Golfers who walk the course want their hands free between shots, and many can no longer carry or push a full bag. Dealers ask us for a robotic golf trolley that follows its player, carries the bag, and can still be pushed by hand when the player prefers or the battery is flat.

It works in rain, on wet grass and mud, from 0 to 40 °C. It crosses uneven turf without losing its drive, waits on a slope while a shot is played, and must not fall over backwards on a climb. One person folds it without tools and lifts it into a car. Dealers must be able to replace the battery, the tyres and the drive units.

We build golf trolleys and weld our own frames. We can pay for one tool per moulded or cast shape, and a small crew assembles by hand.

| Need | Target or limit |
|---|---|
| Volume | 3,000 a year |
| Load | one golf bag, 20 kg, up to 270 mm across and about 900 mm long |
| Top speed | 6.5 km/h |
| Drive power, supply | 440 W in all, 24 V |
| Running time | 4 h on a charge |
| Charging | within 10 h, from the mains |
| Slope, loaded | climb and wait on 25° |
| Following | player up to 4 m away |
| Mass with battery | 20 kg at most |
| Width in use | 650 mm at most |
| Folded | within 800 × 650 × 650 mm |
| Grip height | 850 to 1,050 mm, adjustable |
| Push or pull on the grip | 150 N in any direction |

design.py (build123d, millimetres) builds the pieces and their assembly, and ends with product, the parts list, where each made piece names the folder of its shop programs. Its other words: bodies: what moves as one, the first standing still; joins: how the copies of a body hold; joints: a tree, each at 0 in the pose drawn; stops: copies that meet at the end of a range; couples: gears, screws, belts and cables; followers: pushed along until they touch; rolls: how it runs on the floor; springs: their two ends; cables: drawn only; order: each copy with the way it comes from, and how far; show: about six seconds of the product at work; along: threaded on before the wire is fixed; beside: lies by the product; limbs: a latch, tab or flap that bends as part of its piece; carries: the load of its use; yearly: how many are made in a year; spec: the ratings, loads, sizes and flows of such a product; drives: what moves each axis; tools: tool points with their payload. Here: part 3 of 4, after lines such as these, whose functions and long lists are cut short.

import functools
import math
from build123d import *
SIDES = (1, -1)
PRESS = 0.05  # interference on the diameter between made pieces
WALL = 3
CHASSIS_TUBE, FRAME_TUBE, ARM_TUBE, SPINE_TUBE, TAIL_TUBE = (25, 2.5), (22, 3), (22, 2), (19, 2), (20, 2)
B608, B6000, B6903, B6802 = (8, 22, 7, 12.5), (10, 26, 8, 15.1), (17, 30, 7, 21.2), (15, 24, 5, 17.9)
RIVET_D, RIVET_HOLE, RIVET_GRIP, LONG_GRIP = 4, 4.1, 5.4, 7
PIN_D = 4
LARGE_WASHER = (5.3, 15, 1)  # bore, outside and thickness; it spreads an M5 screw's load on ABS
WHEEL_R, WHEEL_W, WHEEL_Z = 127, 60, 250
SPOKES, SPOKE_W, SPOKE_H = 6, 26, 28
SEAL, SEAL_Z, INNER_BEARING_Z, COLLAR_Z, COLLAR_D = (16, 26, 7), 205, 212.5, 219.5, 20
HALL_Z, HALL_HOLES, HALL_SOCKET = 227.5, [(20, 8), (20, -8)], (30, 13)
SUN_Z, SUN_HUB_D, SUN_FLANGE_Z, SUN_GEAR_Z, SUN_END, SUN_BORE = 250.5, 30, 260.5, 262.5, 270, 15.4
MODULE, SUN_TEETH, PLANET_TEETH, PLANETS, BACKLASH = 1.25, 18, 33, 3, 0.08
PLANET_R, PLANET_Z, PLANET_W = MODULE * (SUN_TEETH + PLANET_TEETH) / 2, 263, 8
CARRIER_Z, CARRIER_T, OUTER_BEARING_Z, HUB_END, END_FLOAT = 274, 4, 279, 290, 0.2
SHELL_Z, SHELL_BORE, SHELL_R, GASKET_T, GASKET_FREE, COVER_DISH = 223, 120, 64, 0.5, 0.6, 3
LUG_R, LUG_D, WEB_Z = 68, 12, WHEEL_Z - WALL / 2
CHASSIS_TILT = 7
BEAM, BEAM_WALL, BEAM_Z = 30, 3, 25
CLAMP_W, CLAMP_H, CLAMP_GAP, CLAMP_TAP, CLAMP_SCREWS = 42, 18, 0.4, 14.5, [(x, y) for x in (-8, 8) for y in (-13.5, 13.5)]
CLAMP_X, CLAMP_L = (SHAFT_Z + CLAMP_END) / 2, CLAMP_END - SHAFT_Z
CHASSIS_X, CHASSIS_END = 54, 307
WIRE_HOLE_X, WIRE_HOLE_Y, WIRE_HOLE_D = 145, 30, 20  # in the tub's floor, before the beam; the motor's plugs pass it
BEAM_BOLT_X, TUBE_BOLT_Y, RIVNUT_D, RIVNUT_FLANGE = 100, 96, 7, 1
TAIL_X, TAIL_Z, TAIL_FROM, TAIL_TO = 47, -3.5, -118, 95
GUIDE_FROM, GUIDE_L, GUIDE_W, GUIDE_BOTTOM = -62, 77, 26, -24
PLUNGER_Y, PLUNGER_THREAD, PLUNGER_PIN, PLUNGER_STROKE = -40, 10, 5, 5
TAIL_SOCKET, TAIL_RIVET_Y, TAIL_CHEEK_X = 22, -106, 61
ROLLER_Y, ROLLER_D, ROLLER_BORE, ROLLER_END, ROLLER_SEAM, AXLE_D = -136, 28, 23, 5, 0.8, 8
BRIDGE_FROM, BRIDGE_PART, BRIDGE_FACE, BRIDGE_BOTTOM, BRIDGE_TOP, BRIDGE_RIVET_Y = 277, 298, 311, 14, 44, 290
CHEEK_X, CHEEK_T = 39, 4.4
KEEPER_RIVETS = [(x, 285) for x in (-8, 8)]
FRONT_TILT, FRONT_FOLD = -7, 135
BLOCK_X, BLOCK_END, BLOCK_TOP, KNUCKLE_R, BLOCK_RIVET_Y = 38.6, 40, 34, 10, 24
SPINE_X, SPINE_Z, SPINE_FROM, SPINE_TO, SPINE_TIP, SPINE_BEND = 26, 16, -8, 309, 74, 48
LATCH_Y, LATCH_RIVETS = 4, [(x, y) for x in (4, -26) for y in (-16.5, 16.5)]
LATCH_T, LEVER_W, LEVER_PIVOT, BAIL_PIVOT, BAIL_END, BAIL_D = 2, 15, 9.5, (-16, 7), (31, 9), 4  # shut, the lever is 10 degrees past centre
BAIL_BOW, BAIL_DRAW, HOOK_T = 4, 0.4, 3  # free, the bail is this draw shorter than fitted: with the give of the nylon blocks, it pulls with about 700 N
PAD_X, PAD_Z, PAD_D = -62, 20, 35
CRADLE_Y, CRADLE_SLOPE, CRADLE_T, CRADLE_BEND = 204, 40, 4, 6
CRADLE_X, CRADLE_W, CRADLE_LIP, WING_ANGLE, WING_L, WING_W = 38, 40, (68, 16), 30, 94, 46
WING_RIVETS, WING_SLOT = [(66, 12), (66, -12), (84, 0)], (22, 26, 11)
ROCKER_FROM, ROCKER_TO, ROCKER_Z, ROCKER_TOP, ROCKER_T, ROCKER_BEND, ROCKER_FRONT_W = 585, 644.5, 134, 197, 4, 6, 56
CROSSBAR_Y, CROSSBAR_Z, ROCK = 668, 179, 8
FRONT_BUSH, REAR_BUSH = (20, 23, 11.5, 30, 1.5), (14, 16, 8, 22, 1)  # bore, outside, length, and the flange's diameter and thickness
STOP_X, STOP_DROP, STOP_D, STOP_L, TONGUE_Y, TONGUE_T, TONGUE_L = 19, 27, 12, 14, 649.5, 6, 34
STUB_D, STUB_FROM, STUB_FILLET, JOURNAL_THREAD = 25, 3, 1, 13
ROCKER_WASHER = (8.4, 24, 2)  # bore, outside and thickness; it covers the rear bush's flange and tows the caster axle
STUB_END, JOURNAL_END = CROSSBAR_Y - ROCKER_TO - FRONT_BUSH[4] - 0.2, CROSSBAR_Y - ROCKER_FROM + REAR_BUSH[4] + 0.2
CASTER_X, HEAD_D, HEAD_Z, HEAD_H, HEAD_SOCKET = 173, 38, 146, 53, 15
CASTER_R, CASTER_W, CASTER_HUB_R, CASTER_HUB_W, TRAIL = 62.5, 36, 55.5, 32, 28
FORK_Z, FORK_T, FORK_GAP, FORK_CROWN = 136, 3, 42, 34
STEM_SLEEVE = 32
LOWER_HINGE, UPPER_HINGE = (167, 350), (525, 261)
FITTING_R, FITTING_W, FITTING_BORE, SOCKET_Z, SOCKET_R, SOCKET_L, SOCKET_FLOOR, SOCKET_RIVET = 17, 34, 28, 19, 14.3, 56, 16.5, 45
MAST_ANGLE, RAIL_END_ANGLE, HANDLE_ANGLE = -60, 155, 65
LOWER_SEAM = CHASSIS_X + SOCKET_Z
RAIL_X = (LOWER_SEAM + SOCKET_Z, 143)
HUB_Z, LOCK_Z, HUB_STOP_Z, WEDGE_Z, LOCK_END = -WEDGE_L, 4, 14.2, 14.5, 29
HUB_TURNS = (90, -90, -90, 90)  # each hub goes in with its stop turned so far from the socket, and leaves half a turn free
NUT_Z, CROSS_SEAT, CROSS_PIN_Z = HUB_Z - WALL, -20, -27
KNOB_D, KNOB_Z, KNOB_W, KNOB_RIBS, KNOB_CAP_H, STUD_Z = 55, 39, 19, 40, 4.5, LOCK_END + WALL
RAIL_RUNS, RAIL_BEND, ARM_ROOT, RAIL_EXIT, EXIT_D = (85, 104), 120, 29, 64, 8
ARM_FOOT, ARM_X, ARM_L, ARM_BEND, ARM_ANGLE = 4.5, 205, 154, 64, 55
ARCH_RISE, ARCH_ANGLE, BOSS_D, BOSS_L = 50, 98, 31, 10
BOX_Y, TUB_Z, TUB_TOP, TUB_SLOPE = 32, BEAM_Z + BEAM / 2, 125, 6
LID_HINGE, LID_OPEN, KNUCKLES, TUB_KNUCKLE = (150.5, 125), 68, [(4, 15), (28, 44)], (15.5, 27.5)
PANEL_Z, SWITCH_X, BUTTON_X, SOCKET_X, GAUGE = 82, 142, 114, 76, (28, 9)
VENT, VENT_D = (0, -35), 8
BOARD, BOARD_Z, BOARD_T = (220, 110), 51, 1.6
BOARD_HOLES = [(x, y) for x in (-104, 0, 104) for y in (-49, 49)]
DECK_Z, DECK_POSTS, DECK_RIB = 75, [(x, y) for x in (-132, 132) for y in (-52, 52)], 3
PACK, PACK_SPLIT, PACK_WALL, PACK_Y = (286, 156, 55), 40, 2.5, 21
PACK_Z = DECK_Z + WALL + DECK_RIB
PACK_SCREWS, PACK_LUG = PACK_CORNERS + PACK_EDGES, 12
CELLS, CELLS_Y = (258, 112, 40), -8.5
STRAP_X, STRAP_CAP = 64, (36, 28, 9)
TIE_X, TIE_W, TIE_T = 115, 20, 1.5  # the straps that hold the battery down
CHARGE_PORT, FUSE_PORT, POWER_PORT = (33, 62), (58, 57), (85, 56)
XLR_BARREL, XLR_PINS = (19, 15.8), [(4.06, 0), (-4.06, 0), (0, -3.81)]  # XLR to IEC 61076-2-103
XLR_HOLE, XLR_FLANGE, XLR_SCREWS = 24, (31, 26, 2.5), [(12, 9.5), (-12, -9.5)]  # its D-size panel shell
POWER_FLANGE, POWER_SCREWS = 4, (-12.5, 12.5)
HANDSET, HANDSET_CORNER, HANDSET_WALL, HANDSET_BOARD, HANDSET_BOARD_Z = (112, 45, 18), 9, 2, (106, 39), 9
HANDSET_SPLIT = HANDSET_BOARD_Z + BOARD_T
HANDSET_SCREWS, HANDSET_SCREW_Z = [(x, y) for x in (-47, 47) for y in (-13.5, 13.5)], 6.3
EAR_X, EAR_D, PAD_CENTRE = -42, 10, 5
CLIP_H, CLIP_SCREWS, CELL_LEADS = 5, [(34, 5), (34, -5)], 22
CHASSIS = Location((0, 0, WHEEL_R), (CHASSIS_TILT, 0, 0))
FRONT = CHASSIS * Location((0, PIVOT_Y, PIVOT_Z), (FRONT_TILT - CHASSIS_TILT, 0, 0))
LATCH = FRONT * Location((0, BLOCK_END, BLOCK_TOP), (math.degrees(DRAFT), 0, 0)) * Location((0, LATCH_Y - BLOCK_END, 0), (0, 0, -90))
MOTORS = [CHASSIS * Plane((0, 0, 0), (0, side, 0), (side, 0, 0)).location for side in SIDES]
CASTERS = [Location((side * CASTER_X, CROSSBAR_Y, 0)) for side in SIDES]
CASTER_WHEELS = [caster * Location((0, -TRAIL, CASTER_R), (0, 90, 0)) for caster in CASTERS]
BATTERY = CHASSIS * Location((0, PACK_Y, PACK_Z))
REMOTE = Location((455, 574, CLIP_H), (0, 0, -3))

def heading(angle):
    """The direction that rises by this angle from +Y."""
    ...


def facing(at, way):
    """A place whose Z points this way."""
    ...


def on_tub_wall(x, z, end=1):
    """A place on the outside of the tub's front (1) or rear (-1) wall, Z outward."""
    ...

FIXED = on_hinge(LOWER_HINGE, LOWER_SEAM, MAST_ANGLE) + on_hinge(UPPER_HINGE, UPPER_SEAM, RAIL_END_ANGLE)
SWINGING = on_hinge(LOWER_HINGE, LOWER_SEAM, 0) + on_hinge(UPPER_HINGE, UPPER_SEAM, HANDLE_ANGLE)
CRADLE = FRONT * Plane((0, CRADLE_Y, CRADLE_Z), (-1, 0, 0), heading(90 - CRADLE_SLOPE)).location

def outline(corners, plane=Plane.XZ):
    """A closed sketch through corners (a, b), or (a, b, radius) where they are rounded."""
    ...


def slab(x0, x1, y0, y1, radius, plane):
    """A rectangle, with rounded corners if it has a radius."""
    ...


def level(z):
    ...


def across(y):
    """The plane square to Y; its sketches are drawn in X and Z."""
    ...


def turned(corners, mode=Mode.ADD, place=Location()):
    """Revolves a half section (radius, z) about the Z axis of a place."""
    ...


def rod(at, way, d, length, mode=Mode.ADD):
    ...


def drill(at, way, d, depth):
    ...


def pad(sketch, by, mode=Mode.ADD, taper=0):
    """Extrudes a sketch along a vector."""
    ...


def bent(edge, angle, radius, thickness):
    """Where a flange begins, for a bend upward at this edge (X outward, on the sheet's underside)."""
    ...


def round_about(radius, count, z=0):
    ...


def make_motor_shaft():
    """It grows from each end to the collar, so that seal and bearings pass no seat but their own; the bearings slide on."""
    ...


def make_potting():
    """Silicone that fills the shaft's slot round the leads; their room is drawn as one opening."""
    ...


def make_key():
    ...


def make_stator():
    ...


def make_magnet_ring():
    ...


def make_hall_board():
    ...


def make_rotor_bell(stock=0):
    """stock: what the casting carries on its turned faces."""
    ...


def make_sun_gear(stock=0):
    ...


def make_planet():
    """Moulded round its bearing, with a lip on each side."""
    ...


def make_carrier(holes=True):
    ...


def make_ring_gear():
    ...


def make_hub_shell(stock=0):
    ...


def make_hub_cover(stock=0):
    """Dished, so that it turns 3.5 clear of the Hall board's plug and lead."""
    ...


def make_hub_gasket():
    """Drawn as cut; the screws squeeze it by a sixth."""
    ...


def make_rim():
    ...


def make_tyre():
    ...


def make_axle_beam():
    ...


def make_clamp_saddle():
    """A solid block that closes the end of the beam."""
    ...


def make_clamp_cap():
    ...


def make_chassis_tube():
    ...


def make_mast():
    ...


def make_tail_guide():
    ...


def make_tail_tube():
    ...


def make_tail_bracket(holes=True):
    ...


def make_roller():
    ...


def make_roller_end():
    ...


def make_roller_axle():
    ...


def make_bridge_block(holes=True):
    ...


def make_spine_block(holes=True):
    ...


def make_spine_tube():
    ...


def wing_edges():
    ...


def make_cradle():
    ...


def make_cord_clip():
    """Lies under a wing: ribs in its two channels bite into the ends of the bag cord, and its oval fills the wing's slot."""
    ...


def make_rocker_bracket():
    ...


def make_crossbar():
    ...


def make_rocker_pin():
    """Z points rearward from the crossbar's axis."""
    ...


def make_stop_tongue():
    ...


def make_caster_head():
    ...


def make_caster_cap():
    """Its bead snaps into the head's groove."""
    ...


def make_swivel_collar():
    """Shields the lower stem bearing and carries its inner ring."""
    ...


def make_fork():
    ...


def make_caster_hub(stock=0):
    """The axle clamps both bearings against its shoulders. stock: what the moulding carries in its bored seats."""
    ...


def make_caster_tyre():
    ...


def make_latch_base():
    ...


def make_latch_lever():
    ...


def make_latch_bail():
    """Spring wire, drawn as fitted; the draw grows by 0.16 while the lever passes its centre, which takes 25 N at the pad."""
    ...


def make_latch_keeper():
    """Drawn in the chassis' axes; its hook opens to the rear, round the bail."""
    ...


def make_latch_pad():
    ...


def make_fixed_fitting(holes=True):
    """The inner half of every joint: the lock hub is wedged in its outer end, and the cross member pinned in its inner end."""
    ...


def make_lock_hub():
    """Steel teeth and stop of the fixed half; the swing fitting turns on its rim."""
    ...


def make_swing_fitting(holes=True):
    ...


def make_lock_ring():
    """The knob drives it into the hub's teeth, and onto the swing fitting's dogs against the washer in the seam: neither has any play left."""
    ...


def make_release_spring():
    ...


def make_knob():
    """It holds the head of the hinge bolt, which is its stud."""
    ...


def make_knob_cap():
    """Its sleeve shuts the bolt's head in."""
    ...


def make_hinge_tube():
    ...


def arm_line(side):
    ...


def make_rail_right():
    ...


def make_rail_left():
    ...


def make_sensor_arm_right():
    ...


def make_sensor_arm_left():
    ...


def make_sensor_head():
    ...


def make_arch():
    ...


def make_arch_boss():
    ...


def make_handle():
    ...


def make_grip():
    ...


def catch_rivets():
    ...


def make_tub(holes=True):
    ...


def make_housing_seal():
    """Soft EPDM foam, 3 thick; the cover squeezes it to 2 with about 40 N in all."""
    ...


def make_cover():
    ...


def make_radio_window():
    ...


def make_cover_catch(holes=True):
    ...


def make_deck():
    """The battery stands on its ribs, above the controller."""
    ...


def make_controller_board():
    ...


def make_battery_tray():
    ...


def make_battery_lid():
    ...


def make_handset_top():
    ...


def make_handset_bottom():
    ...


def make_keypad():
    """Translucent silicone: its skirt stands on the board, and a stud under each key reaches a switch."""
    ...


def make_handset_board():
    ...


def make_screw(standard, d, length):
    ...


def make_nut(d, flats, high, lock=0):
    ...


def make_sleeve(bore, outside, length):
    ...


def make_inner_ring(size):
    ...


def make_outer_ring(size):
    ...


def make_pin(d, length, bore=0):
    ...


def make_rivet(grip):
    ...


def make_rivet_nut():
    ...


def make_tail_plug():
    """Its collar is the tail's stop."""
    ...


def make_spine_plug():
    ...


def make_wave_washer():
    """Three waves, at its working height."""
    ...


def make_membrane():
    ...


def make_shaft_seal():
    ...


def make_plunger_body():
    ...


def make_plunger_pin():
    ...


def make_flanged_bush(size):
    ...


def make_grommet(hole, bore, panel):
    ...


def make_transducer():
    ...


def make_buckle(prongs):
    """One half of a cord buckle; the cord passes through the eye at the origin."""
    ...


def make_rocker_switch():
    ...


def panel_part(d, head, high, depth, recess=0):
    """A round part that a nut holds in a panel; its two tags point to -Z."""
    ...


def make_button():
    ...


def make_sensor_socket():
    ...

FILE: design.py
def make_charge_socket():
    """Female XLR, fitted from under the lid; the plug's barrel enters the gap round its insert."""
    (outside, inside), (long, wide, thick), r = XLR_BARREL, XLR_FLANGE, XLR_HOLE / 2 - 0.2
    with BuildPart() as socket:
        turned([(0, 3), (inside / 2 - 0.1, 3), (inside / 2 - 0.1, -11), (outside / 2 + 0.15, -11), (outside / 2 + 0.15, 3.5), (r, 3.5, 0.5), (r, -thick), (11, -thick), (11, -19), (0, -19)])
        with BuildSketch():
            RectangleRounded(long, wide, 3.5)
            Circle(r - 1, mode=Mode.SUBTRACT)
            with Locations(*XLR_SCREWS):
                Circle(1.5, mode=Mode.SUBTRACT)
        extrude(amount=-thick)
        for x, y in XLR_PINS:
            drill((x, y, 3), (0, 0, -1), 2.5, 12)
            rod((x, y, -19), (0, 0, -1), 2.4, 4)
    return socket.part


def make_fuse_holder():
    return panel_part(12, 15, 8, 34)


def make_sensor_plug():
    with BuildPart() as plug:
        turned([(0, -4.9), (4.7, -4.9), (4.7, 0), (6, 0), (6, -4.5), (7.5, -4.5), (7.5, 4), (5.8, 4), (5.8, 16), (3.5, 20), (0, 20)])
    return plug.part


def make_gauge():
    w, h = GAUGE[0] / 2, GAUGE[1] / 2
    with BuildPart() as gauge:
        pad(slab(-w - 1.5, w + 1.5, -h - 1.5, h + 1.5, 2, Plane.XY), (0, 0, 1.5))
        pad(slab(-w - PRESS / 2, w + PRESS / 2, -h, h, 1, Plane.XY), (0, 0, -10))
    return gauge.part


def make_cell_block():
    """Seven pouch cells in two stacks; the protection board takes the eighth place."""
    long, wide, high = CELLS
    with BuildPart() as cells:
        pad(slab(1 - long / 2, long / 2 - 1, 1 - wide / 2, wide / 2 - 1, 3, Plane.XY), (0, 0, high - 10))
        for place in range(7):
            x = -long / 2 if place < 4 else 1
            pad(slab(x, x + long / 2 - 1, -wide / 2, wide / 2, 3, level(high / 4 * (place % 4))), (0, 0, high / 4 - 0.5 * (place not in (2, 3))))
        pad(slab(30, 110, -35, 35, 2, level(high - 10)), (0, 0, 6))
    return cells.part


def make_cell_pad():
    with BuildPart() as cushion:
        pad(slab(-18, 18, -55, 55, 3, Plane.XY), (0, 0, 14))
    return cushion.part


def make_strap():
    end = STRAP_X - STRAP_CAP[0] / 2
    with BuildPart() as strap:
        with BuildSketch(across(-10)):
            with BuildLine():
                under = Spline((-end, 1), (0, 12), (end, 1), tangents=((1, 0), (1, 0)))
                over = Spline((-end, 4.5), (0, 15.5), (end, 4.5), tangents=((1, 0), (1, 0)))
                Line(under @ 0, over @ 0)
                Line(under @ 1, over @ 1)
            make_face()
        extrude(amount=-20)
        for side in SIDES:
            pad(slab(side * end, side * (end + 10), -10, 10, 0, level(1)), (0, 0, 3.5))
    return strap.part


def make_strap_cap():
    """The strap enters it from -X."""
    long, wide, high = STRAP_CAP
    with BuildPart() as cap:
        pad(slab(-long / 2, long / 2, -wide / 2, wide / 2, 5, Plane.XY), (0, 0, high))
        fillet(cap.faces().sort_by(Axis.Z)[-1].edges(), 2.5)
        pad(slab(-long / 2, 10 - long / 2, -10, 10, 0, level(1)), (0, 0, 3.6), Mode.SUBTRACT)
        drill((0, 0, 0), (0, 0, 1), 5, 7.5)
    return cap.part


def make_battery_strap():
    """Drawn tight round deck and battery, in the deck's axes."""
    rim, top, lid = PACK[1] / 2 + 3.5, PACK_Z + PACK[2] - DECK_Z, PACK[1] / 2
    half = lambda out: [(rim + out, -out), (rim + out, 16 + out / 2), (lid + out, top + out)]
    loop = lambda out: outline([(side * y, z, out) if out else (side * y, z) for side in SIDES for y, z in half(out)[::side]], Plane.YZ.offset(-TIE_W / 2))
    with BuildPart() as strap:
        pad(loop(TIE_T), (TIE_W, 0, 0))
        pad(loop(0), (TIE_W, 0, 0), Mode.SUBTRACT)
    return strap.part


def make_power_socket():
    with BuildPart() as socket:
        pad(slab(-17, 17, -6, 6, 3, Plane.XY), (0, 0, POWER_FLANGE))
        pad(slab(-7.9, 7.9, -4.1, 4.1, 1, Plane.XY), (0, 0, -12))
        pad(slab(-7, 7, -3.2, 3.2, 1, level(POWER_FLANGE)), (0, 0, -7), Mode.SUBTRACT)
        for x in POWER_SCREWS:
            drill((x, 0, 0), (0, 0, 1), 3, POWER_FLANGE)
    return socket.part


def make_power_plug():
    with BuildPart() as plug:
        pad(slab(-7, 7, -3.22, 3.22, 1, Plane.XY), (0, 0, -6.8))
        pad(slab(-8, 8, -8, 8, 2, Plane.XY), (0, 0, 8))
    return plug.part


def make_belt_clip():
    with BuildPart() as clip:
        pad(outline([(40, 0), (28, 0), (28, 1.6 - CLIP_H, 1), (-26, 1.6 - CLIP_H), (-30, -0.3), (-36, 1.6 - CLIP_H), (-36, -CLIP_H), (40, -CLIP_H, 2)], across(-9)), (0, 18, 0))
        for x, y in CLIP_SCREWS:
            drill((x, y, 0), (0, 0, -1), 3, CLIP_H)
    return clip.part


def make_handset_cell():
    with BuildPart() as cell:
        pad(slab(-25, 25, -16, 16, 1.5, Plane.XY), (0, 0, 5))
    return cell.part


def make_handset_transducer():
    with BuildPart() as transducer:
        turned([(0, 0), (EAR_D / 2, 0), (EAR_D / 2, 7), (EAR_D / 2 - 1, 7), (EAR_D / 2 - 1, 5.5), (0, 5.5)])
    return transducer.part


def make_charger():
    with BuildPart() as charger:
        pad(slab(-84, 84, -31, 31, 0, Plane.XY), (0, 0, 36))
        fillet(charger.edges(), 3)
        turned([(0, 0), (9, 0), (8, 22), (4.5, 36), (0, 36)], place=facing((84, -4, 14), (1, 0, 0)))
        turned([(0, 0), (6, 0), (3.5, 14), (0, 14)], place=facing((-84, 0, 18), (-1, 0, 0)))
    return charger.part


def make_charge_plug():
    """Male XLR; Z runs from the cord to the pins."""
    r, bore = XLR_BARREL[0] / 2, XLR_BARREL[1] / 2
    with BuildPart() as plug:
        turned([(0, 0), (3.5, 0), (8, 26), (r, 28), (r, 72), (bore, 72), (bore, 58), (0, 58)])
        for x, y in XLR_PINS:
            rod((x, y, 58), (0, 0, 1), 2.4, 11)
    return plug.part


def make_mains_plug():
    """NEMA 1-15; Y runs from the cord to the blades."""
    with BuildPart() as plug:
        pad(outline([(-5, 0), (5, 0), (7, 14), (13, 24, 4), (13, 42, 2), (-13, 42, 2), (-13, 24, 4), (-7, 14)], Plane.XY), (0, 0, 16))
        for side in SIDES:
            pad(slab(side * 5.6, side * 7.1, 42, 58, 0, level(4.8)), (0, 0, 6.4))
    return plug.part


def make_handset_charger():
    with BuildPart() as charger:
        pad(outline([(0, 0, 3), (52, 0, 3), (52, -26, 3), (26, -26, 3), (26, -52, 3), (0, -52, 3)], Plane.XY), (0, 0, 24))
        turned([(0, 0), (6, 0), (6, 18), (3, 30), (0, 30)], place=facing((52, -13, 12), (1, 0, 0)))
        for x in (5.9, 18.6):
            pad(slab(x, x + 1.5, -68, -52, 0, level(8.8)), (0, 0, 6.4))
    return charger.part


def make_usb_plug():
    with BuildPart() as plug:
        pad(outline([(0, -2), (12, -5), (26, -5, 1), (26, 5, 1), (12, 5), (0, 2)], Plane.XY), (0, 0, 7))
        pad(slab(26, 31.4, -3.4, 3.4, 0, level(2.6)), (0, 0, 1.8))
    return plug.part

# ---------------------------------------------------------------- places

FLIP = Rot(180, 0, 0)
UP, FORWARD = heading(90 + CHASSIS_TILT), heading(CHASSIS_TILT)
SPINE_UP, SPINE_FORWARD = heading(90 + FRONT_TILT), heading(FRONT_TILT)
CLAMPS = [CHASSIS * Pos(side * CLAMP_X, 0, 0) for side in SIDES]
PLANET_PLACES = [motor * planet for motor in MOTORS for planet in round_about(PLANET_R, PLANETS, PLANET_Z)]
ROTOR_BEARINGS = [motor * Pos(0, 0, SUN_Z + k * B6802[2]) for motor in MOTORS for k in (0, 1)]
HALL_BOARDS = [motor * Pos(0, 0, HALL_Z) * FLIP for motor in MOTORS]
ROLLER = CHASSIS * Location((0, ROLLER_Y, TAIL_Z), (0, 90, 0))
ROLLER_ENDS = [ROLLER, ROLLER * FLIP]
PLUNGERS = [CHASSIS * Pos(side * TAIL_X, PLUNGER_Y, GUIDE_BOTTOM) for side in SIDES]
ROCK_STOPS = [Location((side * STOP_X, ROCKER_TO, CROSSBAR_Z - STOP_DROP), (-90, 0, 0)) for side in SIDES]
WINGS = [CRADLE * bent(edge, WING_ANGLE, CRADLE_BEND, CRADLE_T) for edge in reversed(wing_edges())]
ROCKER = Location((0, CROSSBAR_Y, CROSSBAR_Z), (90, 0, 0))
STEM_BEARINGS = [caster * Pos(0, 0, HEAD_Z + z) for caster in CASTERS for z in (0, B608[2] + STEM_SLEEVE)]
WHEEL_BEARINGS = [wheel * Pos(0, 0, z) for wheel in CASTER_WHEELS for z in (-CASTER_HUB_W / 2, CASTER_HUB_W / 2 - B608[2])]
STEM_TOP = HEAD_Z + 2 * B608[2] + STEM_SLEEVE
SENSORS = [facing(arm_line(side)[2], heading(ARM_ANGLE)) for side in SIDES]
HANDLE = Location((0, *UPPER_HINGE), (HANDLE_ANGLE, 0, 0))
TUB_NUTS = [(CHASSIS * Pos(side * BEAM_BOLT_X, 0, TUB_Z), RIVNUT_FLANGE + WALL) for side in SIDES]  # the nut's place, and the washer's height over it
TUB_NUTS += [(CHASSIS * Pos(side * CHASSIS_X, TUBE_BOLT_Y, BEAM_Z + CHASSIS_TUBE[0] / 2), (BEAM - CHASSIS_TUBE[0]) / 2 + WALL) for side in SIDES]
PANEL = {name: CHASSIS * on_tub_wall(x, PANEL_Z) for name, x in (("switch", SWITCH_X), ("button", BUTTON_X), ("gauge", 0), (1, SOCKET_X), (-1, -SOCKET_X))}
CONTROLLER = CHASSIS * Pos(0, BOX_Y, BOARD_Z)
LID_TOP = BATTERY * Pos(0, 0, PACK[2])
STRAP_ENDS = [LID_TOP * Rot(0, 0, turn) * Pos(STRAP_X, 0, 0) for turn in (0, 180)]
PANEL_NUTS = [(PANEL[1], WALL), (PANEL[-1], WALL), (PANEL["button"], WALL), (LID_TOP * Pos(*FUSE_PORT), PACK_WALL)]
CHARGER, CHARGE_PLUG, MAINS_PLUG = Location((448, 66, 0), (0, 0, -1.5)), facing((410, 248, XLR_BARREL[0] / 2), (0.84, 0.54, 0)), Location((585, 218, 0), (0, 0, -10))
HANDSET_CHARGER, USB_PLUG = Location((348, 428, 0), (0, 0, -19)), Location((422, 368, 0), (0, 0, 146))
BUCKLES = [Plane(at, x_dir=way, z_dir=Vector(way).cross(Vector(side))).location for at, way, side in (
    ((205, 578, 165), (1, 0.25, -0.4), (-0.25, 1, 0)), ((-150, 596, 182), (-0.2, 0.5, -0.5), (-1, -0.4, 0)),
    ((178, 462, 215), (0.15, -0.7, -0.6), (1, 0, 0.25)), ((-186, 545, 195), (-0.6, 0.5, -0.6), (-0.64, -0.77, 0)))]

RIVETS = {
    "tail": [CHASSIS * facing((side * TAIL_X, TAIL_RIVET_Y, TAIL_Z - 13.06), (0, 0, -1)) for side in SIDES],
    "bridge": [CHASSIS * Pos(side * CHASSIS_X, BRIDGE_RIVET_Y, BEAM_Z + 15.24) for side in SIDES],
    "keeper": [CHASSIS * Pos(x, y, BRIDGE_TOP + LATCH_T) for x, y in KEEPER_RIVETS],
    "spine": [FRONT * facing((side * (BLOCK_X - 0.12), BLOCK_RIVET_Y, SPINE_Z), (side, 0, 0)) for side in SIDES],
    "latch": [LATCH * Pos(x, y, LATCH_T) for x, y in LATCH_RIVETS],
    "catch": [CHASSIS * place.offset(2.39).location for place in catch_rivets()],
    "clip": [wing * Pos(x, y, CRADLE_T) for wing in WINGS for x, y in WING_RIVETS],
    "fixed": [place * facing((SOCKET_RIVET, 0, way * (SOCKET_R - 0.15) - SOCKET_Z), (0, 0, way)) for place in FIXED for way in SIDES],
    "swing": [place * facing((SOCKET_RIVET, 0, way * (SOCKET_R - 0.15) + SOCKET_Z), (0, 0, way)) for place in SWINGING for way in SIDES]}

if __name__ == "__main__":
    shaft, key, stator, magnet_ring, hall_board, bell, sun = make_motor_shaft(), make_key(), make_stator(), make_magnet_ring(), make_hall_board(), make_rotor_bell(), make_sun_gear()
    planet, carrier, ring_gear, shell, hub_cover, gasket = make_planet(), make_carrier(), make_ring_gear(), make_hub_shell(), make_hub_cover(), make_hub_gasket()
    rim, tyre, shaft_seal, saddle, clamp_cap, chassis_tube, mast = make_rim(), make_tyre(), make_shaft_seal(), make_clamp_saddle(), make_clamp_cap(), make_chassis_tube(), make_mast()
    guide, tail_tube, tail_plug, roller_end, plunger, plunger_pin = make_tail_guide(), make_tail_tube(), make_tail_plug(), make_roller_end(), make_plunger_body(), make_plunger_pin()
    spine, spine_plug, clip, head, cap, collar, fork = make_spine_tube(), make_spine_plug(), make_cord_clip(), make_caster_head(), make_caster_cap(), make_swivel_collar(), make_fork()
    caster_hub, caster_tyre, rivet_nut, potting, grommet = make_caster_hub(), make_caster_tyre(), make_rivet_nut(), make_potting(), make_grommet(WIRE_HOLE_D, 6, WALL)
    fixed, lock_hub, swing, lock_ring, spring, knob, knob_cap, boss = make_fixed_fitting(), make_lock_hub(), make_swing_fitting(), make_lock_ring(), make_release_spring(), make_knob(), make_knob_cap(), make_arch_boss()
    sensor_head, transducer, sensor_socket, sensor_plug, cell_pad = make_sensor_head(), make_transducer(), make_sensor_socket(), make_sensor_plug(), make_cell_pad()
    inner, outer = ({size: make(size) for size in (B608, B6000, B6903, B6802)} for make in (make_inner_ring, make_outer_ring))
    m3, m5, m5_long, m5_short, m6 = make_screw("ISO7045", 3, 6), make_screw("ISO7380", 5, 12), make_screw("ISO7380", 5, 16), make_screw("ISO7380", 5, 10), make_screw("ISO4762", 6, 30)
    hinge_bolt, stem_bolt, axle_bolt, stop_screw = make_screw("ISO4017", 8, 55), make_screw("ISO4017", 8, 70), make_screw("ISO4762", 8, 60), make_screw("ISO4762", 8, 30)
    board_screw, case_screw = make_screw("TAPPING", 2.9, 9.5), make_screw("TAPPING", 3.5, 13)
    m8_nut, knob_nut, rivet, long_rivet = make_nut(8, 13, 6.8, 9.2), make_nut(8, 13, 6.8), make_rivet(RIVET_GRIP), make_rivet(LONG_GRIP)
    planet_pin, cross_pin, lid_pin = make_pin(8, 14), make_pin(PIN_D, 2 * FITTING_R - 2, 2.4), make_pin(PIN_D, 40)
    stem_sleeve, stop_sleeve, wheel_sleeve, wheel_spacer = (make_sleeve(8.2, 12, length) for length in (STEM_SLEEVE, STOP_L, CASTER_HUB_W - 2 * B608[2], (FORK_GAP - CASTER_HUB_W) / 2))
    rail_grommet, washer, wave_washer, strap_cap, battery_strap = make_grommet(EXIT_D, 3, 4.4), make_sleeve(*LARGE_WASHER), make_wave_washer(), make_strap_cap(), make_battery_strap()
    buckle_plug, buckle_socket, panel_nut, handset_screw = make_buckle(True), make_buckle(False), make_nut(12, 14, 2), make_screw("TAPPING", 2.2, 9.5)

    assembly = Compound(children=[
        CHASSIS * Pos(0, 0, BEAM_Z) * make_axle_beam(),  # Axle beam-1
        *[place * saddle for place in CLAMPS],  # Clamp saddle
        *[place * FLIP * clamp_cap for place in CLAMPS],  # Clamp cap
        *[place * FLIP * Pos(x, y, CLAMP_H) * m6 for place in CLAMPS for x, y in CLAMP_SCREWS],  # Clamp screw
        *[CHASSIS * Pos(side * CHASSIS_X, 0, BEAM_Z) * chassis_tube for side in SIDES],  # Chassis tube
        *[Plane((side * CHASSIS_X, *LOWER_HINGE), heading(MAST_ANGLE), (1, 0, 0)).location * mast for side in SIDES],  # Mast
        *[place * shaft for place in MOTORS],  # Motor shaft
        *[place * potting for place in MOTORS],  # Lead potting
        *[place * key for place in MOTORS],  # Stator key
        *[place * stator for place in MOTORS],  # Stator
        *[place * hall_board for place in HALL_BOARDS],  # Hall board
        *[place * Pos(x, y, BOARD_T) * m3 for place in HALL_BOARDS for x, y in HALL_HOLES],  # Hall screw
        *[place * magnet_ring for place in MOTORS],  # Magnet ring
        *[place * bell for place in MOTORS],  # Rotor bell
        *[place * sun for place in MOTORS],  # Sun gear
        *[place * inner[B6802] for place in ROTOR_BEARINGS],  # Rotor bearing inner
        *[place * outer[B6802] for place in ROTOR_BEARINGS],  # Rotor bearing outer
        *[place * carrier for place in MOTORS],  # Planet carrier
        *[place * planet for place in PLANET_PLACES],  # Planet
        *[place * Pos(0, 0, PLANET_W - B608[2]) * planet_pin for place in PLANET_PLACES],  # Planet pin
        *[place * Pos(0, 0, PLANET_W - B608[2]) * inner[B608] for place in PLANET_PLACES],  # Planet bearing inner
        *[place * Pos(0, 0, PLANET_W - B608[2]) * outer[B608] for place in PLANET_PLACES],  # Planet bearing outer
        *[place * ring_gear for place in MOTORS],  # Ring gear
        *[place * shell for place in MOTORS],  # Hub shell
        *[place * Pos(0, 0, OUTER_BEARING_Z) * inner[B6000] for place in MOTORS],  # Shell bearing inner
        *[place * Pos(0, 0, OUTER_BEARING_Z) * outer[B6000] for place in MOTORS],  # Shell bearing outer
        *[place * Pos(0, 0, SHELL_Z - (GASKET_T + GASKET_FREE) / 2) * gasket for place in MOTORS],  # Hub gasket
        *[place * hub_cover for place in MOTORS],  # Hub cover
        *[place * Pos(0, 0, INNER_BEARING_Z) * inner[B6903] for place in MOTORS],  # Cover bearing inner
        *[place * Pos(0, 0, INNER_BEARING_Z) * outer[B6903] for place in MOTORS],  # Cover bearing outer
        *[place * Pos(0, 0, SEAL_Z) * shaft_seal for place in MOTORS],  # Shaft seal
        *[place * lug * FLIP * m5 for place in MOTORS for lug in round_about(LUG_R, SPOKES, SHELL_Z - GASKET_T - WALL)],  # Hub screw
        *[place * rim for place in MOTORS],  # Rim
        *[place * tyre for place in MOTORS],  # Tyre
        *[place * lug * m5 for place in MOTORS for lug in round_about(LUG_R, SPOKES, WEB_Z + WALL)],  # Wheel screw
        *[CHASSIS * Pos(side * TAIL_X, 0, 0) * guide for side in SIDES],  # Tail guide
        *[place * plunger for place in PLUNGERS],  # Plunger body
        *[place * plunger_pin for place in PLUNGERS],  # Plunger pin
        *[CHASSIS * Pos(side * TAIL_X, 0, TAIL_Z) * tail_tube for side in SIDES],  # Tail tube
        *[CHASSIS * facing((side * TAIL_X, TAIL_TO, TAIL_Z), (0, 1, 0)) * tail_plug for side in SIDES],  # Tail plug
        CHASSIS * Pos(0, 0, TAIL_Z) * make_tail_bracket(),  # Tail bracket-1
        *[place * rivet for place in RIVETS["tail"]],  # Tail rivet
        ROLLER * make_roller(),  # Roller-1
        *[place * Pos(0, 0, TAIL_CHEEK_X - 0.5 - ROLLER_END) * roller_end for place in ROLLER_ENDS],  # Roller end
        ROLLER * make_roller_axle(),  # Roller axle-1
        *[place * Pos(0, 0, TAIL_CHEEK_X + 3.65) * m5 for place in ROLLER_ENDS],  # Roller screw
        CHASSIS * make_bridge_block(),  # Bridge block-1
        *[place * rivet for place in RIVETS["bridge"]],  # Bridge rivet
        CHASSIS * make_latch_keeper(),  # Latch keeper-1
        *[place * rivet for place in RIVETS["keeper"]],  # Keeper rivet
        FRONT * facing((CHEEK_X + CHEEK_T + 0.05, 0, 0), (1, 0, 0)) * make_screw("ISO4762", 8, 100),  # Pivot bolt-1
        FRONT * facing((-CHEEK_X - CHEEK_T - 0.05, 0, 0), (-1, 0, 0)) * m8_nut,  # Pivot nut-1
        FRONT * make_spine_block(),  # Spine block-1
        *[FRONT * Pos(side * SPINE_X, 0, SPINE_Z) * spine for side in SIDES],  # Spine tube
        *[FRONT * Pos(side * SPINE_X, SPINE_TO, SPINE_TIP) * spine_plug for side in SIDES],  # Spine plug
        *[place * rivet for place in RIVETS["spine"]],  # Spine rivet
        LATCH * make_latch_base(),  # Latch base-1
        LATCH * make_latch_lever(),  # Latch lever-1
        LATCH * make_latch_bail(),  # Latch bail-1
        LATCH * Pos(PAD_X, 0, PAD_Z) * make_latch_pad(),  # Latch pad-1
        LATCH * Pos(PAD_X, 0, PAD_Z - 1.2) * FLIP * make_screw("TAPPING", 2.2, 6.5),  # Pad screw-1
        *[place * rivet for place in RIVETS["latch"]],  # Latch rivet
        CRADLE * make_cradle(),  # Cradle-1
        *[place * clip for place in WINGS],  # Cord clip
        *[place * long_rivet for place in RIVETS["clip"]],  # Clip rivet
        *[place * buckle_plug for place in BUCKLES[::2]],  # Buckle plug
        *[place * buckle_socket for place in BUCKLES[1::2]],  # Buckle socket
        Pos(0, (ROCKER_FROM + ROCKER_TO) / 2, ROCKER_Z) * make_rocker_bracket(),  # Rocker bracket-1
        facing((0, ROCKER_TO, CROSSBAR_Z), (0, 1, 0)) * make_flanged_bush(FRONT_BUSH),  # Front bush-1
        facing((0, ROCKER_FROM, CROSSBAR_Z), (0, -1, 0)) * make_flanged_bush(REAR_BUSH),  # Rocker bush-1
        *[place * stop_sleeve for place in ROCK_STOPS],  # Rock stop
        *[place * Pos(0, 0, STOP_L) * stop_screw for place in ROCK_STOPS],  # Stop screw
        *[place * FLIP * Pos(0, 0, ROCKER_T) * m8_nut for place in ROCK_STOPS],  # Stop nut
        ROCKER * Pos(0, 0, JOURNAL_END) * make_sleeve(*ROCKER_WASHER),  # Rocker washer-1
        ROCKER * Pos(0, 0, JOURNAL_END + ROCKER_WASHER[2]) * m8_nut,  # Rocker nut-1
        Pos(0, CROSSBAR_Y, CROSSBAR_Z) * make_crossbar(),  # Crossbar-1
        ROCKER * make_rocker_pin(),  # Rocker pin-1
        Location((0, TONGUE_Y + TONGUE_T, CROSSBAR_Z), (90, 0, 0)) * make_stop_tongue(),  # Stop tongue-1
        *[place * Location((0, 0, HEAD_Z), (0, 0, turn)) * head for place, turn in zip(CASTERS, (180, 0))],  # Caster head
        *[place * Pos(0, 0, HEAD_Z + HEAD_H) * cap for place in CASTERS],  # Caster cap
        *[place * inner[B608] for place in STEM_BEARINGS],  # Stem bearing inner
        *[place * outer[B608] for place in STEM_BEARINGS],  # Stem bearing outer
        *[place * Pos(0, 0, HEAD_Z + B608[2]) * stem_sleeve for place in CASTERS],  # Stem sleeve
        *[place * Pos(0, 0, STEM_TOP) * m8_nut for place in CASTERS],  # Stem nut
        *[place * Pos(0, 0, FORK_Z - FORK_T) * FLIP * stem_bolt for place in CASTERS],  # Stem bolt
        *[place * Pos(0, 0, FORK_Z) * collar for place in CASTERS],  # Swivel collar
        *[place * Location((0, 0, FORK_Z), (0, 180, 0)) * fork for place in CASTERS],  # Fork
        *[place * caster_hub for place in CASTER_WHEELS],  # Caster hub
        *[place * caster_tyre for place in CASTER_WHEELS],  # Caster tyre
        *[place * inner[B608] for place in WHEEL_BEARINGS],  # Caster bearing inner
        *[place * outer[B608] for place in WHEEL_BEARINGS],  # Caster bearing outer
        *[place * Pos(0, 0, B608[2] - CASTER_HUB_W / 2) * wheel_sleeve for place in CASTER_WHEELS],  # Wheel sleeve
        *[place * Pos(0, 0, z) * wheel_spacer for place in CASTER_WHEELS for z in (-FORK_GAP / 2, CASTER_HUB_W / 2)],  # Wheel spacer
        *[place * Pos(0, 0, FORK_GAP / 2 + FORK_T) * axle_bolt for place in CASTER_WHEELS],  # Caster axle
        *[place * FLIP * Pos(0, 0, FORK_GAP / 2 + FORK_T) * m8_nut for place in CASTER_WHEELS],  # Axle nut
        *[place * fixed for place in FIXED],  # Fixed fitting
        *[place * Rot(0, 0, turn) * lock_hub for place, turn in zip(FIXED, HUB_TURNS)],  # Lock hub
        *[place * wave_washer for place in FIXED],  # Seam washer
        FIXED[0] * Pos(0, 0, -LOWER_SEAM) * make_hinge_tube(),  # Hinge tube-1
        *[place * facing((0, 1 - FITTING_R, CROSS_PIN_Z), (0, 1, 0)) * cross_pin for place in FIXED],  # Cross pin
        *[place * Pos(0, 0, NUT_Z) * FLIP * knob_nut for place in FIXED],  # Knob nut
        *[place * long_rivet for place in RIVETS["fixed"]],  # Fitting rivet
        *[place * swing for place in SWINGING],  # Swing fitting
        *[place * long_rivet for place in RIVETS["swing"]],  # Swing rivet
        *[place * lock_ring for place in SWINGING],  # Lock ring
        *[place * Pos(0, 0, HUB_Z) * spring for place in FIXED],  # Release spring
        *[place * knob for place in FIXED],  # Knob
        *[place * Pos(0, 0, STUD_Z) * hinge_bolt for place in FIXED],  # Hinge bolt
        *[place * Pos(0, 0, KNOB_Z + KNOB_W - KNOB_CAP_H) * knob_cap for place in FIXED],  # Knob cap
        make_rail_right(),  # Rail right-1
        make_rail_left(),  # Rail left-1
        *[facing((side * (RAIL_X[0] - FRAME_TUBE[0] / 2), LOWER_HINGE[0] + RAIL_EXIT, LOWER_HINGE[1]), (-side, 0, 0)) * rail_grommet for side in SIDES],  # Rail grommet
        make_sensor_arm_right(),  # Sensor arm right-1
        make_sensor_arm_left(),  # Sensor arm left-1
        *[place * sensor_head for place in SENSORS],  # Sensor head
        *[place * transducer for place in SENSORS],  # Transducer
        Location((0, *UPPER_HINGE), (ARCH_ANGLE, 0, 0)) * make_arch(),  # Arch-1
        *[place * boss for place in FIXED[2:]],  # Arch boss
        HANDLE * make_handle(),  # Handle-1
        HANDLE * make_grip(),  # Grip-1
        CHASSIS * make_tub(),  # Tub-1
        *[place * rivet_nut for place, _ in TUB_NUTS],  # Tub nut
        *[place * Pos(0, 0, z) * washer for place, z in TUB_NUTS],  # Tub washer
        *[place * Pos(0, 0, z + LARGE_WASHER[2]) * m5_long for place, z in TUB_NUTS],  # Tub screw
        CHASSIS * Pos(*VENT, TUB_Z + WALL) * make_membrane(),  # Vent membrane-1
        *[CHASSIS * Pos(side * WIRE_HOLE_X, WIRE_HOLE_Y, TUB_Z + WALL) * grommet for side in SIDES],  # Grommet
        CONTROLLER * make_controller_board(),  # Controller board-1
        *[CONTROLLER * Pos(x, y, BOARD_T) * board_screw for x, y in BOARD_HOLES],  # Board screw
        PANEL["switch"] * make_rocker_switch(),  # Main switch-1
        PANEL["button"] * make_button(),  # Pairing button-1
        PANEL["gauge"] * make_gauge(),  # Charge gauge-1
        *[PANEL[side] * sensor_socket for side in SIDES],  # Sensor socket
        *[PANEL[side] * Pos(0, 0, 7) * sensor_plug for side in SIDES],  # Sensor plug
        *[place * FLIP * Pos(0, 0, panel) * panel_nut for place, panel in PANEL_NUTS],  # Panel nut
        CHASSIS * Pos(0, PACK_Y, DECK_Z) * make_deck(),  # Deck-1
        *[CHASSIS * Pos(x, PACK_Y + y, DECK_Z + WALL) * case_screw for x, y in DECK_POSTS],  # Deck screw
        BATTERY * make_battery_tray(),  # Battery tray-1
        BATTERY * Pos(0, CELLS_Y, PACK_WALL) * make_cell_block(),  # Cells-1
        *[BATTERY * Pos(x, CELLS_Y, PACK_WALL + CELLS[2]) * cell_pad for x in (-100, -30)],  # Cell pad
        BATTERY * make_battery_lid(),  # Battery lid-1
        *[BATTERY * Pos(x, y, PACK_SPLIT + PACK_WALL) * case_screw for x, y in PACK_SCREWS],  # Battery screw
        LID_TOP * make_strap(),  # Strap handle-1
        *[place * strap_cap for place in STRAP_ENDS],  # Strap cap
        *[place * FLIP * Pos(0, 0, PACK_WALL) * washer for place in STRAP_ENDS],  # Strap washer
        *[place * FLIP * Pos(0, 0, PACK_WALL + LARGE_WASHER[2]) * m5_short for place in STRAP_ENDS],  # Strap screw
        LID_TOP * Pos(*CHARGE_PORT, -PACK_WALL) * make_charge_socket(),  # Charge socket-1
        *[LID_TOP * Pos(*CHARGE_PORT) * Pos(x, y) * m3 for x, y in XLR_SCREWS],  # Charge socket screw
        LID_TOP * Pos(*FUSE_PORT) * make_fuse_holder(),  # Fuse holder-1
        LID_TOP * Pos(*POWER_PORT) * make_power_socket(),  # Power socket-1
        *[LID_TOP * Pos(*POWER_PORT) * Pos(x, 0, -PACK_WALL) * FLIP * m3 for x in POWER_SCREWS],  # Socket screw
        LID_TOP * Pos(*POWER_PORT, POWER_FLANGE) * make_power_plug(),  # Power plug-1
        *[CHASSIS * Pos(side * TIE_X, PACK_Y, DECK_Z) * battery_strap for side in SIDES],  # Battery strap
        CHASSIS * Pos(0, 0, TUB_TOP - 1) * make_housing_seal(),  # Housing seal-1
        CHASSIS * make_cover(),  # Cover-1
        CHASSIS * make_radio_window(),  # Radio window-1
        *[CHASSIS * facing((side * KNUCKLES[0][0], *LID_HINGE), (side, 0, 0)) * lid_pin for side in SIDES],  # Cover pin
        CHASSIS * make_cover_catch(),  # Cover catch-1
        *[place * rivet for place in RIVETS["catch"]],  # Catch rivet
        REMOTE * make_handset_bottom(),  # Handset bottom-1
        REMOTE * make_belt_clip(),  # Belt clip-1
        *[REMOTE * Pos(x, y, HANDSET_WALL) * m3 for x, y in CLIP_SCREWS],  # Clip screw
        REMOTE * Pos(-8, 0, HANDSET_WALL) * make_handset_cell(),  # Handset cell-1
        REMOTE * Pos(0, 0, HANDSET_BOARD_Z) * make_handset_board(),  # Handset board-1
        REMOTE * Pos(EAR_X, 0, HANDSET_SPLIT) * make_handset_transducer(),  # Handset transducer-1
        REMOTE * make_keypad(),  # Keypad-1
        REMOTE * make_handset_top(),  # Handset top-1
        *[REMOTE * Pos(x, y, HANDSET_SCREW_Z) * FLIP * handset_screw for x, y in HANDSET_SCREWS],  # Handset screw
        CHARGER * make_charger(),  # Charger-1
        CHARGE_PLUG * make_charge_plug(),  # Charge plug-1
        MAINS_PLUG * make_mains_plug(),  # Mains plug-1
        HANDSET_CHARGER * make_handset_charger(),  # Handset charger-1
        USB_PLUG * make_usb_plug(),  # USB plug-1
    ])


# ---------------------------------------------------------------- the product


def n(name, *numbers):
    """Names of copies."""
    return [f"{name}-{k}" for k in numbers or (1,)]


def share(k, count):
    """The numbers of the k-th group's copies, where each group has this many."""
    return range((k - 1) * count + 1, k * count + 1)


def point(place, *at):
    return list((place * Pos(*at) if at else place).position)


def axis(place):
    return Plane(place).z_dir


def put(copies, way=None, travel=40):
    return {"put": copies, "from": list(way), "travel": travel} if way else {"put": copies}


def group(name, steps, way, travel):
    """Built aside, then put in as one."""
    return [{"group": name, "steps": steps}, put(["@" + name], way, travel)]


def one_by_one(name, places, numbers=None, travel=15):
    return [put(n(name, k), axis(places[k - 1]), travel) for k in numbers or range(1, len(places) + 1)]


def bearing(name, *numbers):
    return n(name + " inner", *numbers) + n(name + " outer", *numbers)


def hinge(name, on, at, way, travel=None, **more):
    return {"name": name, "type": "hinge", "on": on, "moves": name, "at": list(at), "axis": list(way), **({"range": list(travel)} if travel else {}), **more}


def thread(d, pitch, start, end, male=False):
    return {"male": male, "d": d, "pitch": pitch, "from": list(start), "to": list(end)}


def made(material, finish, *names):
    return {name: {"folder": name.lower().replace(" ", "_"), "material": material, "finish": finish} for name in names}


def bought(what, *names, **more):
    return {name: {"bought": what, **more} for name in names}


X, Z = Vector(1, 0, 0), Vector(0, 0, 1)
HANDS = ("right", "left")
FITTINGS = n("Fixed fitting", 1, 2, 3, 4)
MOTOR = "frameless outer-rotor brushless motor 110 x 24, 24 V 220 W, 3.3 N m at 635 rpm"
TOGGLE = f"toggle latch 90 x 44, flanged base, 2500 N, sprung wire bail 4 mm set to {BAIL_DRAW} mm of draw"
PLUNGER = "mini indexing plunger M10, pin 5, stroke 5, with rest position, stainless"
STRAP = "case strap handle 164 mm with metal end caps"
TOP_SPEED = round(math.degrees(6.5e6 / 3600 / WHEEL_R))  # 6.5 km/h

pieces = {
    # Welded 6061 is bent soft, and each weldment is aged to T6 before it is coated; the two brackets are 5052, which bends tightly and which the oven leaves as it is
    **made("aluminium 6061-T6", "black paint", "Axle beam", "Clamp saddle", "Chassis tube", "Mast", "Tail guide", "Crossbar", "Rocker pin", "Stop tongue", "Caster head", "Hinge tube", "Arch boss",
           "Spine tube", "Rail right", "Rail left", "Sensor arm right", "Sensor arm left", "Arch"),
    **made("aluminium 5052-H32", "black paint", "Cradle", "Rocker bracket"),
    **made("aluminium 6061-T4", "black paint", "Handle"),
    **made("aluminium 6061-T6", "black anodised", "Clamp cap", "Tail tube"),
    **made("aluminium A380", "black paint", "Hub shell", "Hub cover"),
    **made("aluminium A380", "aluminium", "Rotor bell"),
    **made("steel C45", "zinc steel", "Motor shaft"),
    **made("steel C45", "blackened steel", "Swivel collar"),
    **made("stainless steel 303", "stainless steel", "Roller axle"),
    **made("mild steel S235", "dark grey paint", "Fork"),
    **made("stainless steel 304", "stainless steel", "Release spring"),
    **made("sintered steel", "steel", "Sun gear", "Ring gear", "Planet carrier", "Lock ring", "Lock hub"),
    **made("PA6-GF30", "white plastic", "Planet"),
    **made("PA6", "#262628 plastic", "Cord clip"),
    **made("PA6-GF30", "#262628 plastic", "Tail bracket", "Bridge block", "Spine block", "Caster hub", "Swing fitting", "Fixed fitting"),
    **made("PA6-GF30", "black plastic", "Rim"),
    **made("PA6-GF30", "#f07428 plastic", "Knob", "Knob cap"),
    **made("PVC", "#262628 plastic", "Roller"),
    **made("ABS", "#262628 plastic", "Roller end"),
    **made("TPU", "#2a2a2a rubber", "Tyre", "Caster tyre", "Caster cap"),
    **made("rubber NBR", "black rubber", "Hub gasket"),
    **made("foam", "#2c2c2e rubber", "Grip", "Housing seal"),  # NBR and EPDM foam
    **made("ABS", "#b81c28 paint", "Cover"),
    **made("ABS", "#1c1c20 plastic", "Tub", "Deck", "Radio window", "Handset top", "Handset bottom"),
    **made("silicone", "#d8d8d4 rubber", "Keypad"),
    **made("ABS V0", "#1c1c20 plastic", "Battery tray", "Battery lid"),
    **made("ABS", "#55585c plastic", "Sensor head"),
    **made("ABS", "#eab020 plastic", "Latch pad"),
    **made("acetal (POM)", "black plastic", "Cover catch"),
    **made("FR4", "green", "Hall board", "Controller board", "Handset board"),
    **bought(MOTOR, "Stator", material="electrical steel", finish="copper", grams=860, threads=[thread(3, 0.5, (x, y, HALL_Z), (x, y, HALL_Z + 8)) for x, y in HALL_HOLES]),
    **bought(MOTOR, "Magnet ring", material="steel", finish="steel", grams=310),
    **bought("parallel key DIN 6885 A 5 x 5 x 12", "Stator key", material="steel C45", finish="steel", grams=2),
    **bought("ribbed tube end plug with a 24 mm collar, for tube dia. 20 x 1-2", "Tail plug", material="polyethylene", finish="#262628 plastic", grams=2),
    **bought("ribbed tube end plug with a domed head, for tube dia. 19 x 1-2", "Spine plug", material="polyethylene", finish="#262628 plastic", grams=2.5),
    **bought("wave spring washer for bearing 6202, 34.6 x 29 x 0.4, 60 N", "Seam washer", material="spring steel", finish="bright steel", grams=0.9, flexible=True),
    **bought("rotary shaft seal 16 x 26 x 7, type A, nbr", "Shaft seal", material="rubber", finish="black rubber", grams=4),
    **bought("BEARING 6802", "Rotor bearing inner", "Rotor bearing outer"),
    **bought("BEARING 6000", "Shell bearing inner", "Shell bearing outer"),
    **bought("BEARING 6903", "Cover bearing inner", "Cover bearing outer"),
    **bought("BEARING 608", *[f"{where} bearing {ring}" for where in ("Planet", "Stem", "Caster") for ring in ("inner", "outer")]),
    **bought("ISO2338 8x14", "Planet pin"),
    **bought("grooved pin ISO 8741 4 x 40, stainless", "Cover pin", material="stainless steel", finish="stainless steel", grams=4),
    **bought("RTV silicone potting compound", "Lead potting", material="silicone", finish="black rubber", grams=0.2),
    **bought("waterproof acoustic vent 16 mm, on a self-adhesive PET ring", "Vent membrane", material="PET", finish="black plastic", grams=0.1),
    **bought("spring pin ISO 8752 4 x 32", "Cross pin", material="spring steel", finish="blackened steel", grams=2),
    # Screws that clamp metal or nylon go in with medium thread locker, unless they have a lock nut; the clamp screws take 5 N m.
    # Those that clamp ABS, which locker cracks, go in dry, with a nylon patch on the thread: M5 at 1.2 N m on a large washer, M3 at 0.2 N m.
    **bought("large or penny washer ISO7093 M5, 15 x 1, zinc steel", "Tub washer", "Strap washer", material="zinc steel", finish="zinc steel", grams=1.2),
    **bought("ISO7045 M3x6", "Hall screw", "Clip screw", "Socket screw", "Charge socket screw"),
    **bought("ISO7380 M5x10", "Strap screw"),
    **bought("ISO7380 M5x12", "Hub screw", "Wheel screw", "Roller screw", finish="blackened steel"),
    **bought("ISO7380 M5x16", "Tub screw"),
    **bought("ISO4762 M6x30", "Clamp screw"),
    **bought("ISO4762 M8x60", "Caster axle"),
    **bought("ISO4762 M8x30", "Stop screw"),
    **bought("large or penny washer ISO7093 M8, 24 x 2, zinc steel", "Rocker washer", material="zinc steel", finish="zinc steel", grams=6.2),
    **bought("ISO4762 M8x100", "Pivot bolt", finish="blackened steel"),
    **bought("ISO4017 M8x55", "Hinge bolt"),
    **bought("ISO4017 M8x70", "Stem bolt"),
    **bought("ISO4032 M8", "Knob nut"),
    **bought("blind rivet nut M5, flat head, knurled, grip 1.5 to 3.5", "Tub nut", material="zinc steel", finish="zinc steel", grams=2, set=True, threads=[thread(5, 0.8, (0, 0, -10), (0, 0, -4))]),
    **bought("ISO7040 M8", "Stem nut", "Axle nut", "Rocker nut", "Stop nut"),
    **bought("ISO7040 M8", "Pivot nut", finish="blackened steel"),
    **bought("TAPPING 2.2x9.5", "Handset screw"),
    **bought("TAPPING 2.2x6.5", "Pad screw"),
    **bought("TAPPING 2.9x9.5", "Board screw"),
    **bought("TAPPING 3.5x13", "Deck screw", "Battery screw"),
    **bought("blind rivet 4 x 10, dome, aluminium, grip 5 to 6.5", "Tail rivet", "Bridge rivet", "Spine rivet", "Catch rivet", material="aluminium", finish="black paint", grams=0.8, set=True),
    **bought("blind rivet 4 x 10, dome, stainless, grip 5 to 6.5", "Keeper rivet", "Latch rivet", material="stainless steel", finish="stainless steel", grams=1.6, set=True),
    **bought("blind rivet 4 x 12, dome, aluminium, grip 6 to 8", "Fitting rivet", "Swing rivet", material="aluminium", finish="black paint", grams=0.8, set=True),
    **bought("blind rivet 4 x 12, dome, aluminium, grip 6 to 8", "Clip rivet", material="aluminium", finish="aluminium", grams=0.8, set=True),
    **{name: {"bought": f"spacer sleeve 8.2 x 12 x {length}", "material": "mild steel", "finish": "zinc steel"} for name, length in (("Stem sleeve", 32), ("Wheel sleeve", 18), ("Wheel spacer", 5))},
    **bought("flanged plain bush 14 x 16 x 8, flange 22, plastic", "Rocker bush", material="pom", finish="grey plastic", grams=0.4),
    **bought("flanged plain bush 20 x 23 x 11.5, flange 30, plastic", "Front bush", material="pom", finish="grey plastic", grams=2.2),
    **bought("spacer sleeve 8.2 x 12 x 14, yellow zinc", "Rock stop", material="mild steel", finish="brass", grams=6.6),
    **bought(PLUNGER, "Plunger body", material="stainless steel", finish="stainless steel", grams=13, threads=[thread(PLUNGER_THREAD, 1.5, (0, 0, 0), (0, 0, 10), True)]),
    **bought(PLUNGER, "Plunger pin", material="stainless steel", finish="black plastic", grams=7),
    **bought("slit rubber grommet for a 20 mm hole, 3 mm panel, bore 6", "Grommet", material="rubber", finish="black rubber", grams=3),  # laid round the leads once their plugs are through

    **bought("strain-relief rubber grommet for an 8 mm hole, 4 mm panel, grips a 3 mm cable", "Rail grommet", material="rubber", finish="black rubber", grams=0.4),
    **bought(TOGGLE, "Latch base", "Latch lever", material="zinc steel", finish="chrome"),
    **bought(TOGGLE, "Latch bail", material="spring steel", finish="chrome"),
    **bought("catch plate for toggle latch 90, 2500 N", "Latch keeper", material="zinc steel", finish="blackened steel", grams=12),
    **bought("bungee cord buckle, plug half", "Buckle plug", material="pom", finish="black plastic", grams=7),
    **bought("bungee cord buckle, socket half", "Buckle socket", material="pom", finish="black plastic", grams=8),
    **bought("waterproof ultrasonic transducer 40 kHz, 14 mm", "Transducer", material="aluminium", finish="#303030 paint", grams=3),
    **bought("rectangular rocker switch 31 x 25, 40 A, snap-in, IP65", "Main switch", material="PA6", finish="#a01828 plastic", grams=14),
    **bought("panel push button 12 mm, momentary, 24 V 2 A, IP65", "Pairing button", material="stainless steel", finish="stainless steel", grams=8, threads=[thread(12, 1, (0, 0, -9), (0, 0, 0), True)]),
    **bought("LED battery gauge 24 V, snap-in 28 x 9, IP65", "Charge gauge", material="ABS", finish="#c8ccc0 plastic", grams=6),
    **bought("GX12 panel socket, 2 pins, 5 A", "Sensor socket", material="zinc", finish="nickel", grams=6, threads=[thread(12, 1, (0, 0, -7), (0, 0, 0), True)]),
    **bought("XLR panel socket, female, D size, 3 contacts, 10 A, flange tapped M3", "Charge socket", material="zinc", finish="nickel", grams=22, threads=[thread(3, 0.5, (x, y, -XLR_FLANGE[2]), (x, y, 0)) for x, y in XLR_SCREWS]),
    **bought("panel nut M12 x 1", "Panel nut", material="brass", finish="nickel", grams=1, threads=[thread(12, 1, (0, 0, 0), (0, 0, 2))]),
    **bought("GX12 cable plug, 2 pins, 5 A", "Sensor plug", material="zinc", finish="black plastic", grams=9),
    **bought("panel fuse holder 12 mm with 40 A 32 V fuse 6.3 x 32", "Fuse holder", material="bakelite", finish="black plastic", grams=9, threads=[thread(12, 1, (0, 0, -10), (0, 0, 0), True)]),
    **bought("XT60 panel socket, 60 A, flange with two M3 nuts", "Power socket", material="PA6", finish="black plastic", grams=8, threads=[thread(3, 0.5, (x, 0, 0), (x, 0, POWER_FLANGE)) for x in POWER_SCREWS]),
    **bought("XT60 angled plug, 60 A", "Power plug", material="PA6", finish="yellow plastic", grams=6),
    **bought("lithium-ion battery block, 7 cells, 25.9 V 10.5 Ah, with 40 A protection board, separate charge port, 5 A charge fuse and thermistor", "Cells", material="PVC", finish="blue plastic", grams=2150),
    **bought("self-adhesive foam pad 110 x 36 x 14", "Cell pad", material="foam", finish="grey rubber", grams=4),
    **bought(STRAP, "Strap handle", material="PVC", finish="black plastic", grams=20),
    **bought(STRAP, "Strap cap", material="zinc", finish="nickel", grams=22, threads=[thread(5, 0.8, (0, 0, 0), (0, 0, 7.5))]),
    **bought("hook-and-loop strap 20 x 550", "Battery strap", material="fabric", finish="black fabric", grams=8),
    **bought("belt clip 76 x 18 with two M3 inserts", "Belt clip", material="pom", finish="black plastic", grams=5, threads=[thread(3, 0.5, (x, y, -CLIP_H), (x, y, 0)) for x, y in CLIP_SCREWS]),
    **bought("lithium polymer cell 503250, 3.7 V 850 mAh, with protection board and thermistor", "Handset cell", material="aluminium", finish="aluminium", grams=17),
    **bought("ultrasonic transducer 40 kHz, 10 mm, surface mount", "Handset transducer", material="brass", finish="#101010 paint", grams=1),
    **bought("battery charger 100 to 240 V, 29.4 V 1.8 A, double insulated", "Charger", material="ABS", finish="#262628 plastic", grams=380),
    **bought("XLR cable plug of the charger", "Charge plug", material="zinc", finish="nickel", grams=28),
    **bought("moulded mains plug of the charger, NEMA 1-15", "Mains plug", material="PVC", finish="black plastic", grams=20),
    **bought("plug-in charger 5 V 0.5 A, double insulated", "Handset charger", material="ABS", finish="#262628 plastic", grams=42),
    **bought("moulded micro-USB plug", "USB plug", material="PVC", finish="black plastic", grams=3),
}
pieces["Rocker pin"]["threads"] = [thread(8, 1.25, (0, 0, JOURNAL_END + 2), (0, 0, JOURNAL_END + JOURNAL_THREAD), True)]

bodies = {
    "chassis": n("Axle beam"),
    "tail": n("Tail tube", 1, 2) + n("Tail plug", 1, 2) + n("Tail bracket") + n("Tail rivet", 1, 2) + n("Roller axle") + n("Roller screw", 1, 2),
    "roller": n("Roller") + n("Roller end", 1, 2),
    "cover": n("Cover") + n("Radio window") + n("Cover pin", 1, 2),
    "front fold": n("Spine block") + n("Spine tube", 1, 2) + n("Spine plug", 1, 2) + n("Spine rivet", 1, 2) + n("Latch base") + n("Latch rivet", 1, 2, 3, 4) + n("Cradle") + n("Cord clip", 1, 2)
    + n("Clip rivet", *range(1, 7)) + n("Buckle plug") + n("Buckle socket") + n("Rocker bracket") + n("Front bush") + n("Rocker bush") + n("Rock stop", 1, 2) + n("Stop screw", 1, 2) + n("Stop nut", 1, 2),
    "latch lever": n("Latch lever") + n("Latch pad") + n("Pad screw"),
    "latch bail": n("Latch bail"),
    "axle rock": n("Crossbar") + n("Rocker pin") + n("Stop tongue") + n("Rocker washer") + n("Rocker nut") + n("Caster head", 1, 2) + n("Caster cap", 1, 2) + n("Stem bearing outer", 1, 2, 3, 4),
    "lower fold": [f"{piece} {hand}-1" for piece in ("Rail", "Sensor arm") for hand in HANDS] + FITTINGS[2:] + n("Lock hub", 3, 4) + n("Seam washer", 3, 4) + n("Swing fitting", 1, 2) + n("Swing rivet", 1, 2, 3, 4) + n("Sensor head", 1, 2)
    + n("Transducer", 1, 2) + n("Arch") + n("Arch boss", 1, 2) + n("Cross pin", 3, 4) + n("Knob nut", 3, 4) + n("Release spring", 3, 4) + n("Fitting rivet", 5, 6, 7, 8) + n("Buckle plug", 2) + n("Buckle socket", 2) + n("Rail grommet", 1, 2),
    "handle fold": n("Handle") + n("Grip") + n("Swing fitting", 3, 4) + n("Swing rivet", 5, 6, 7, 8),
}
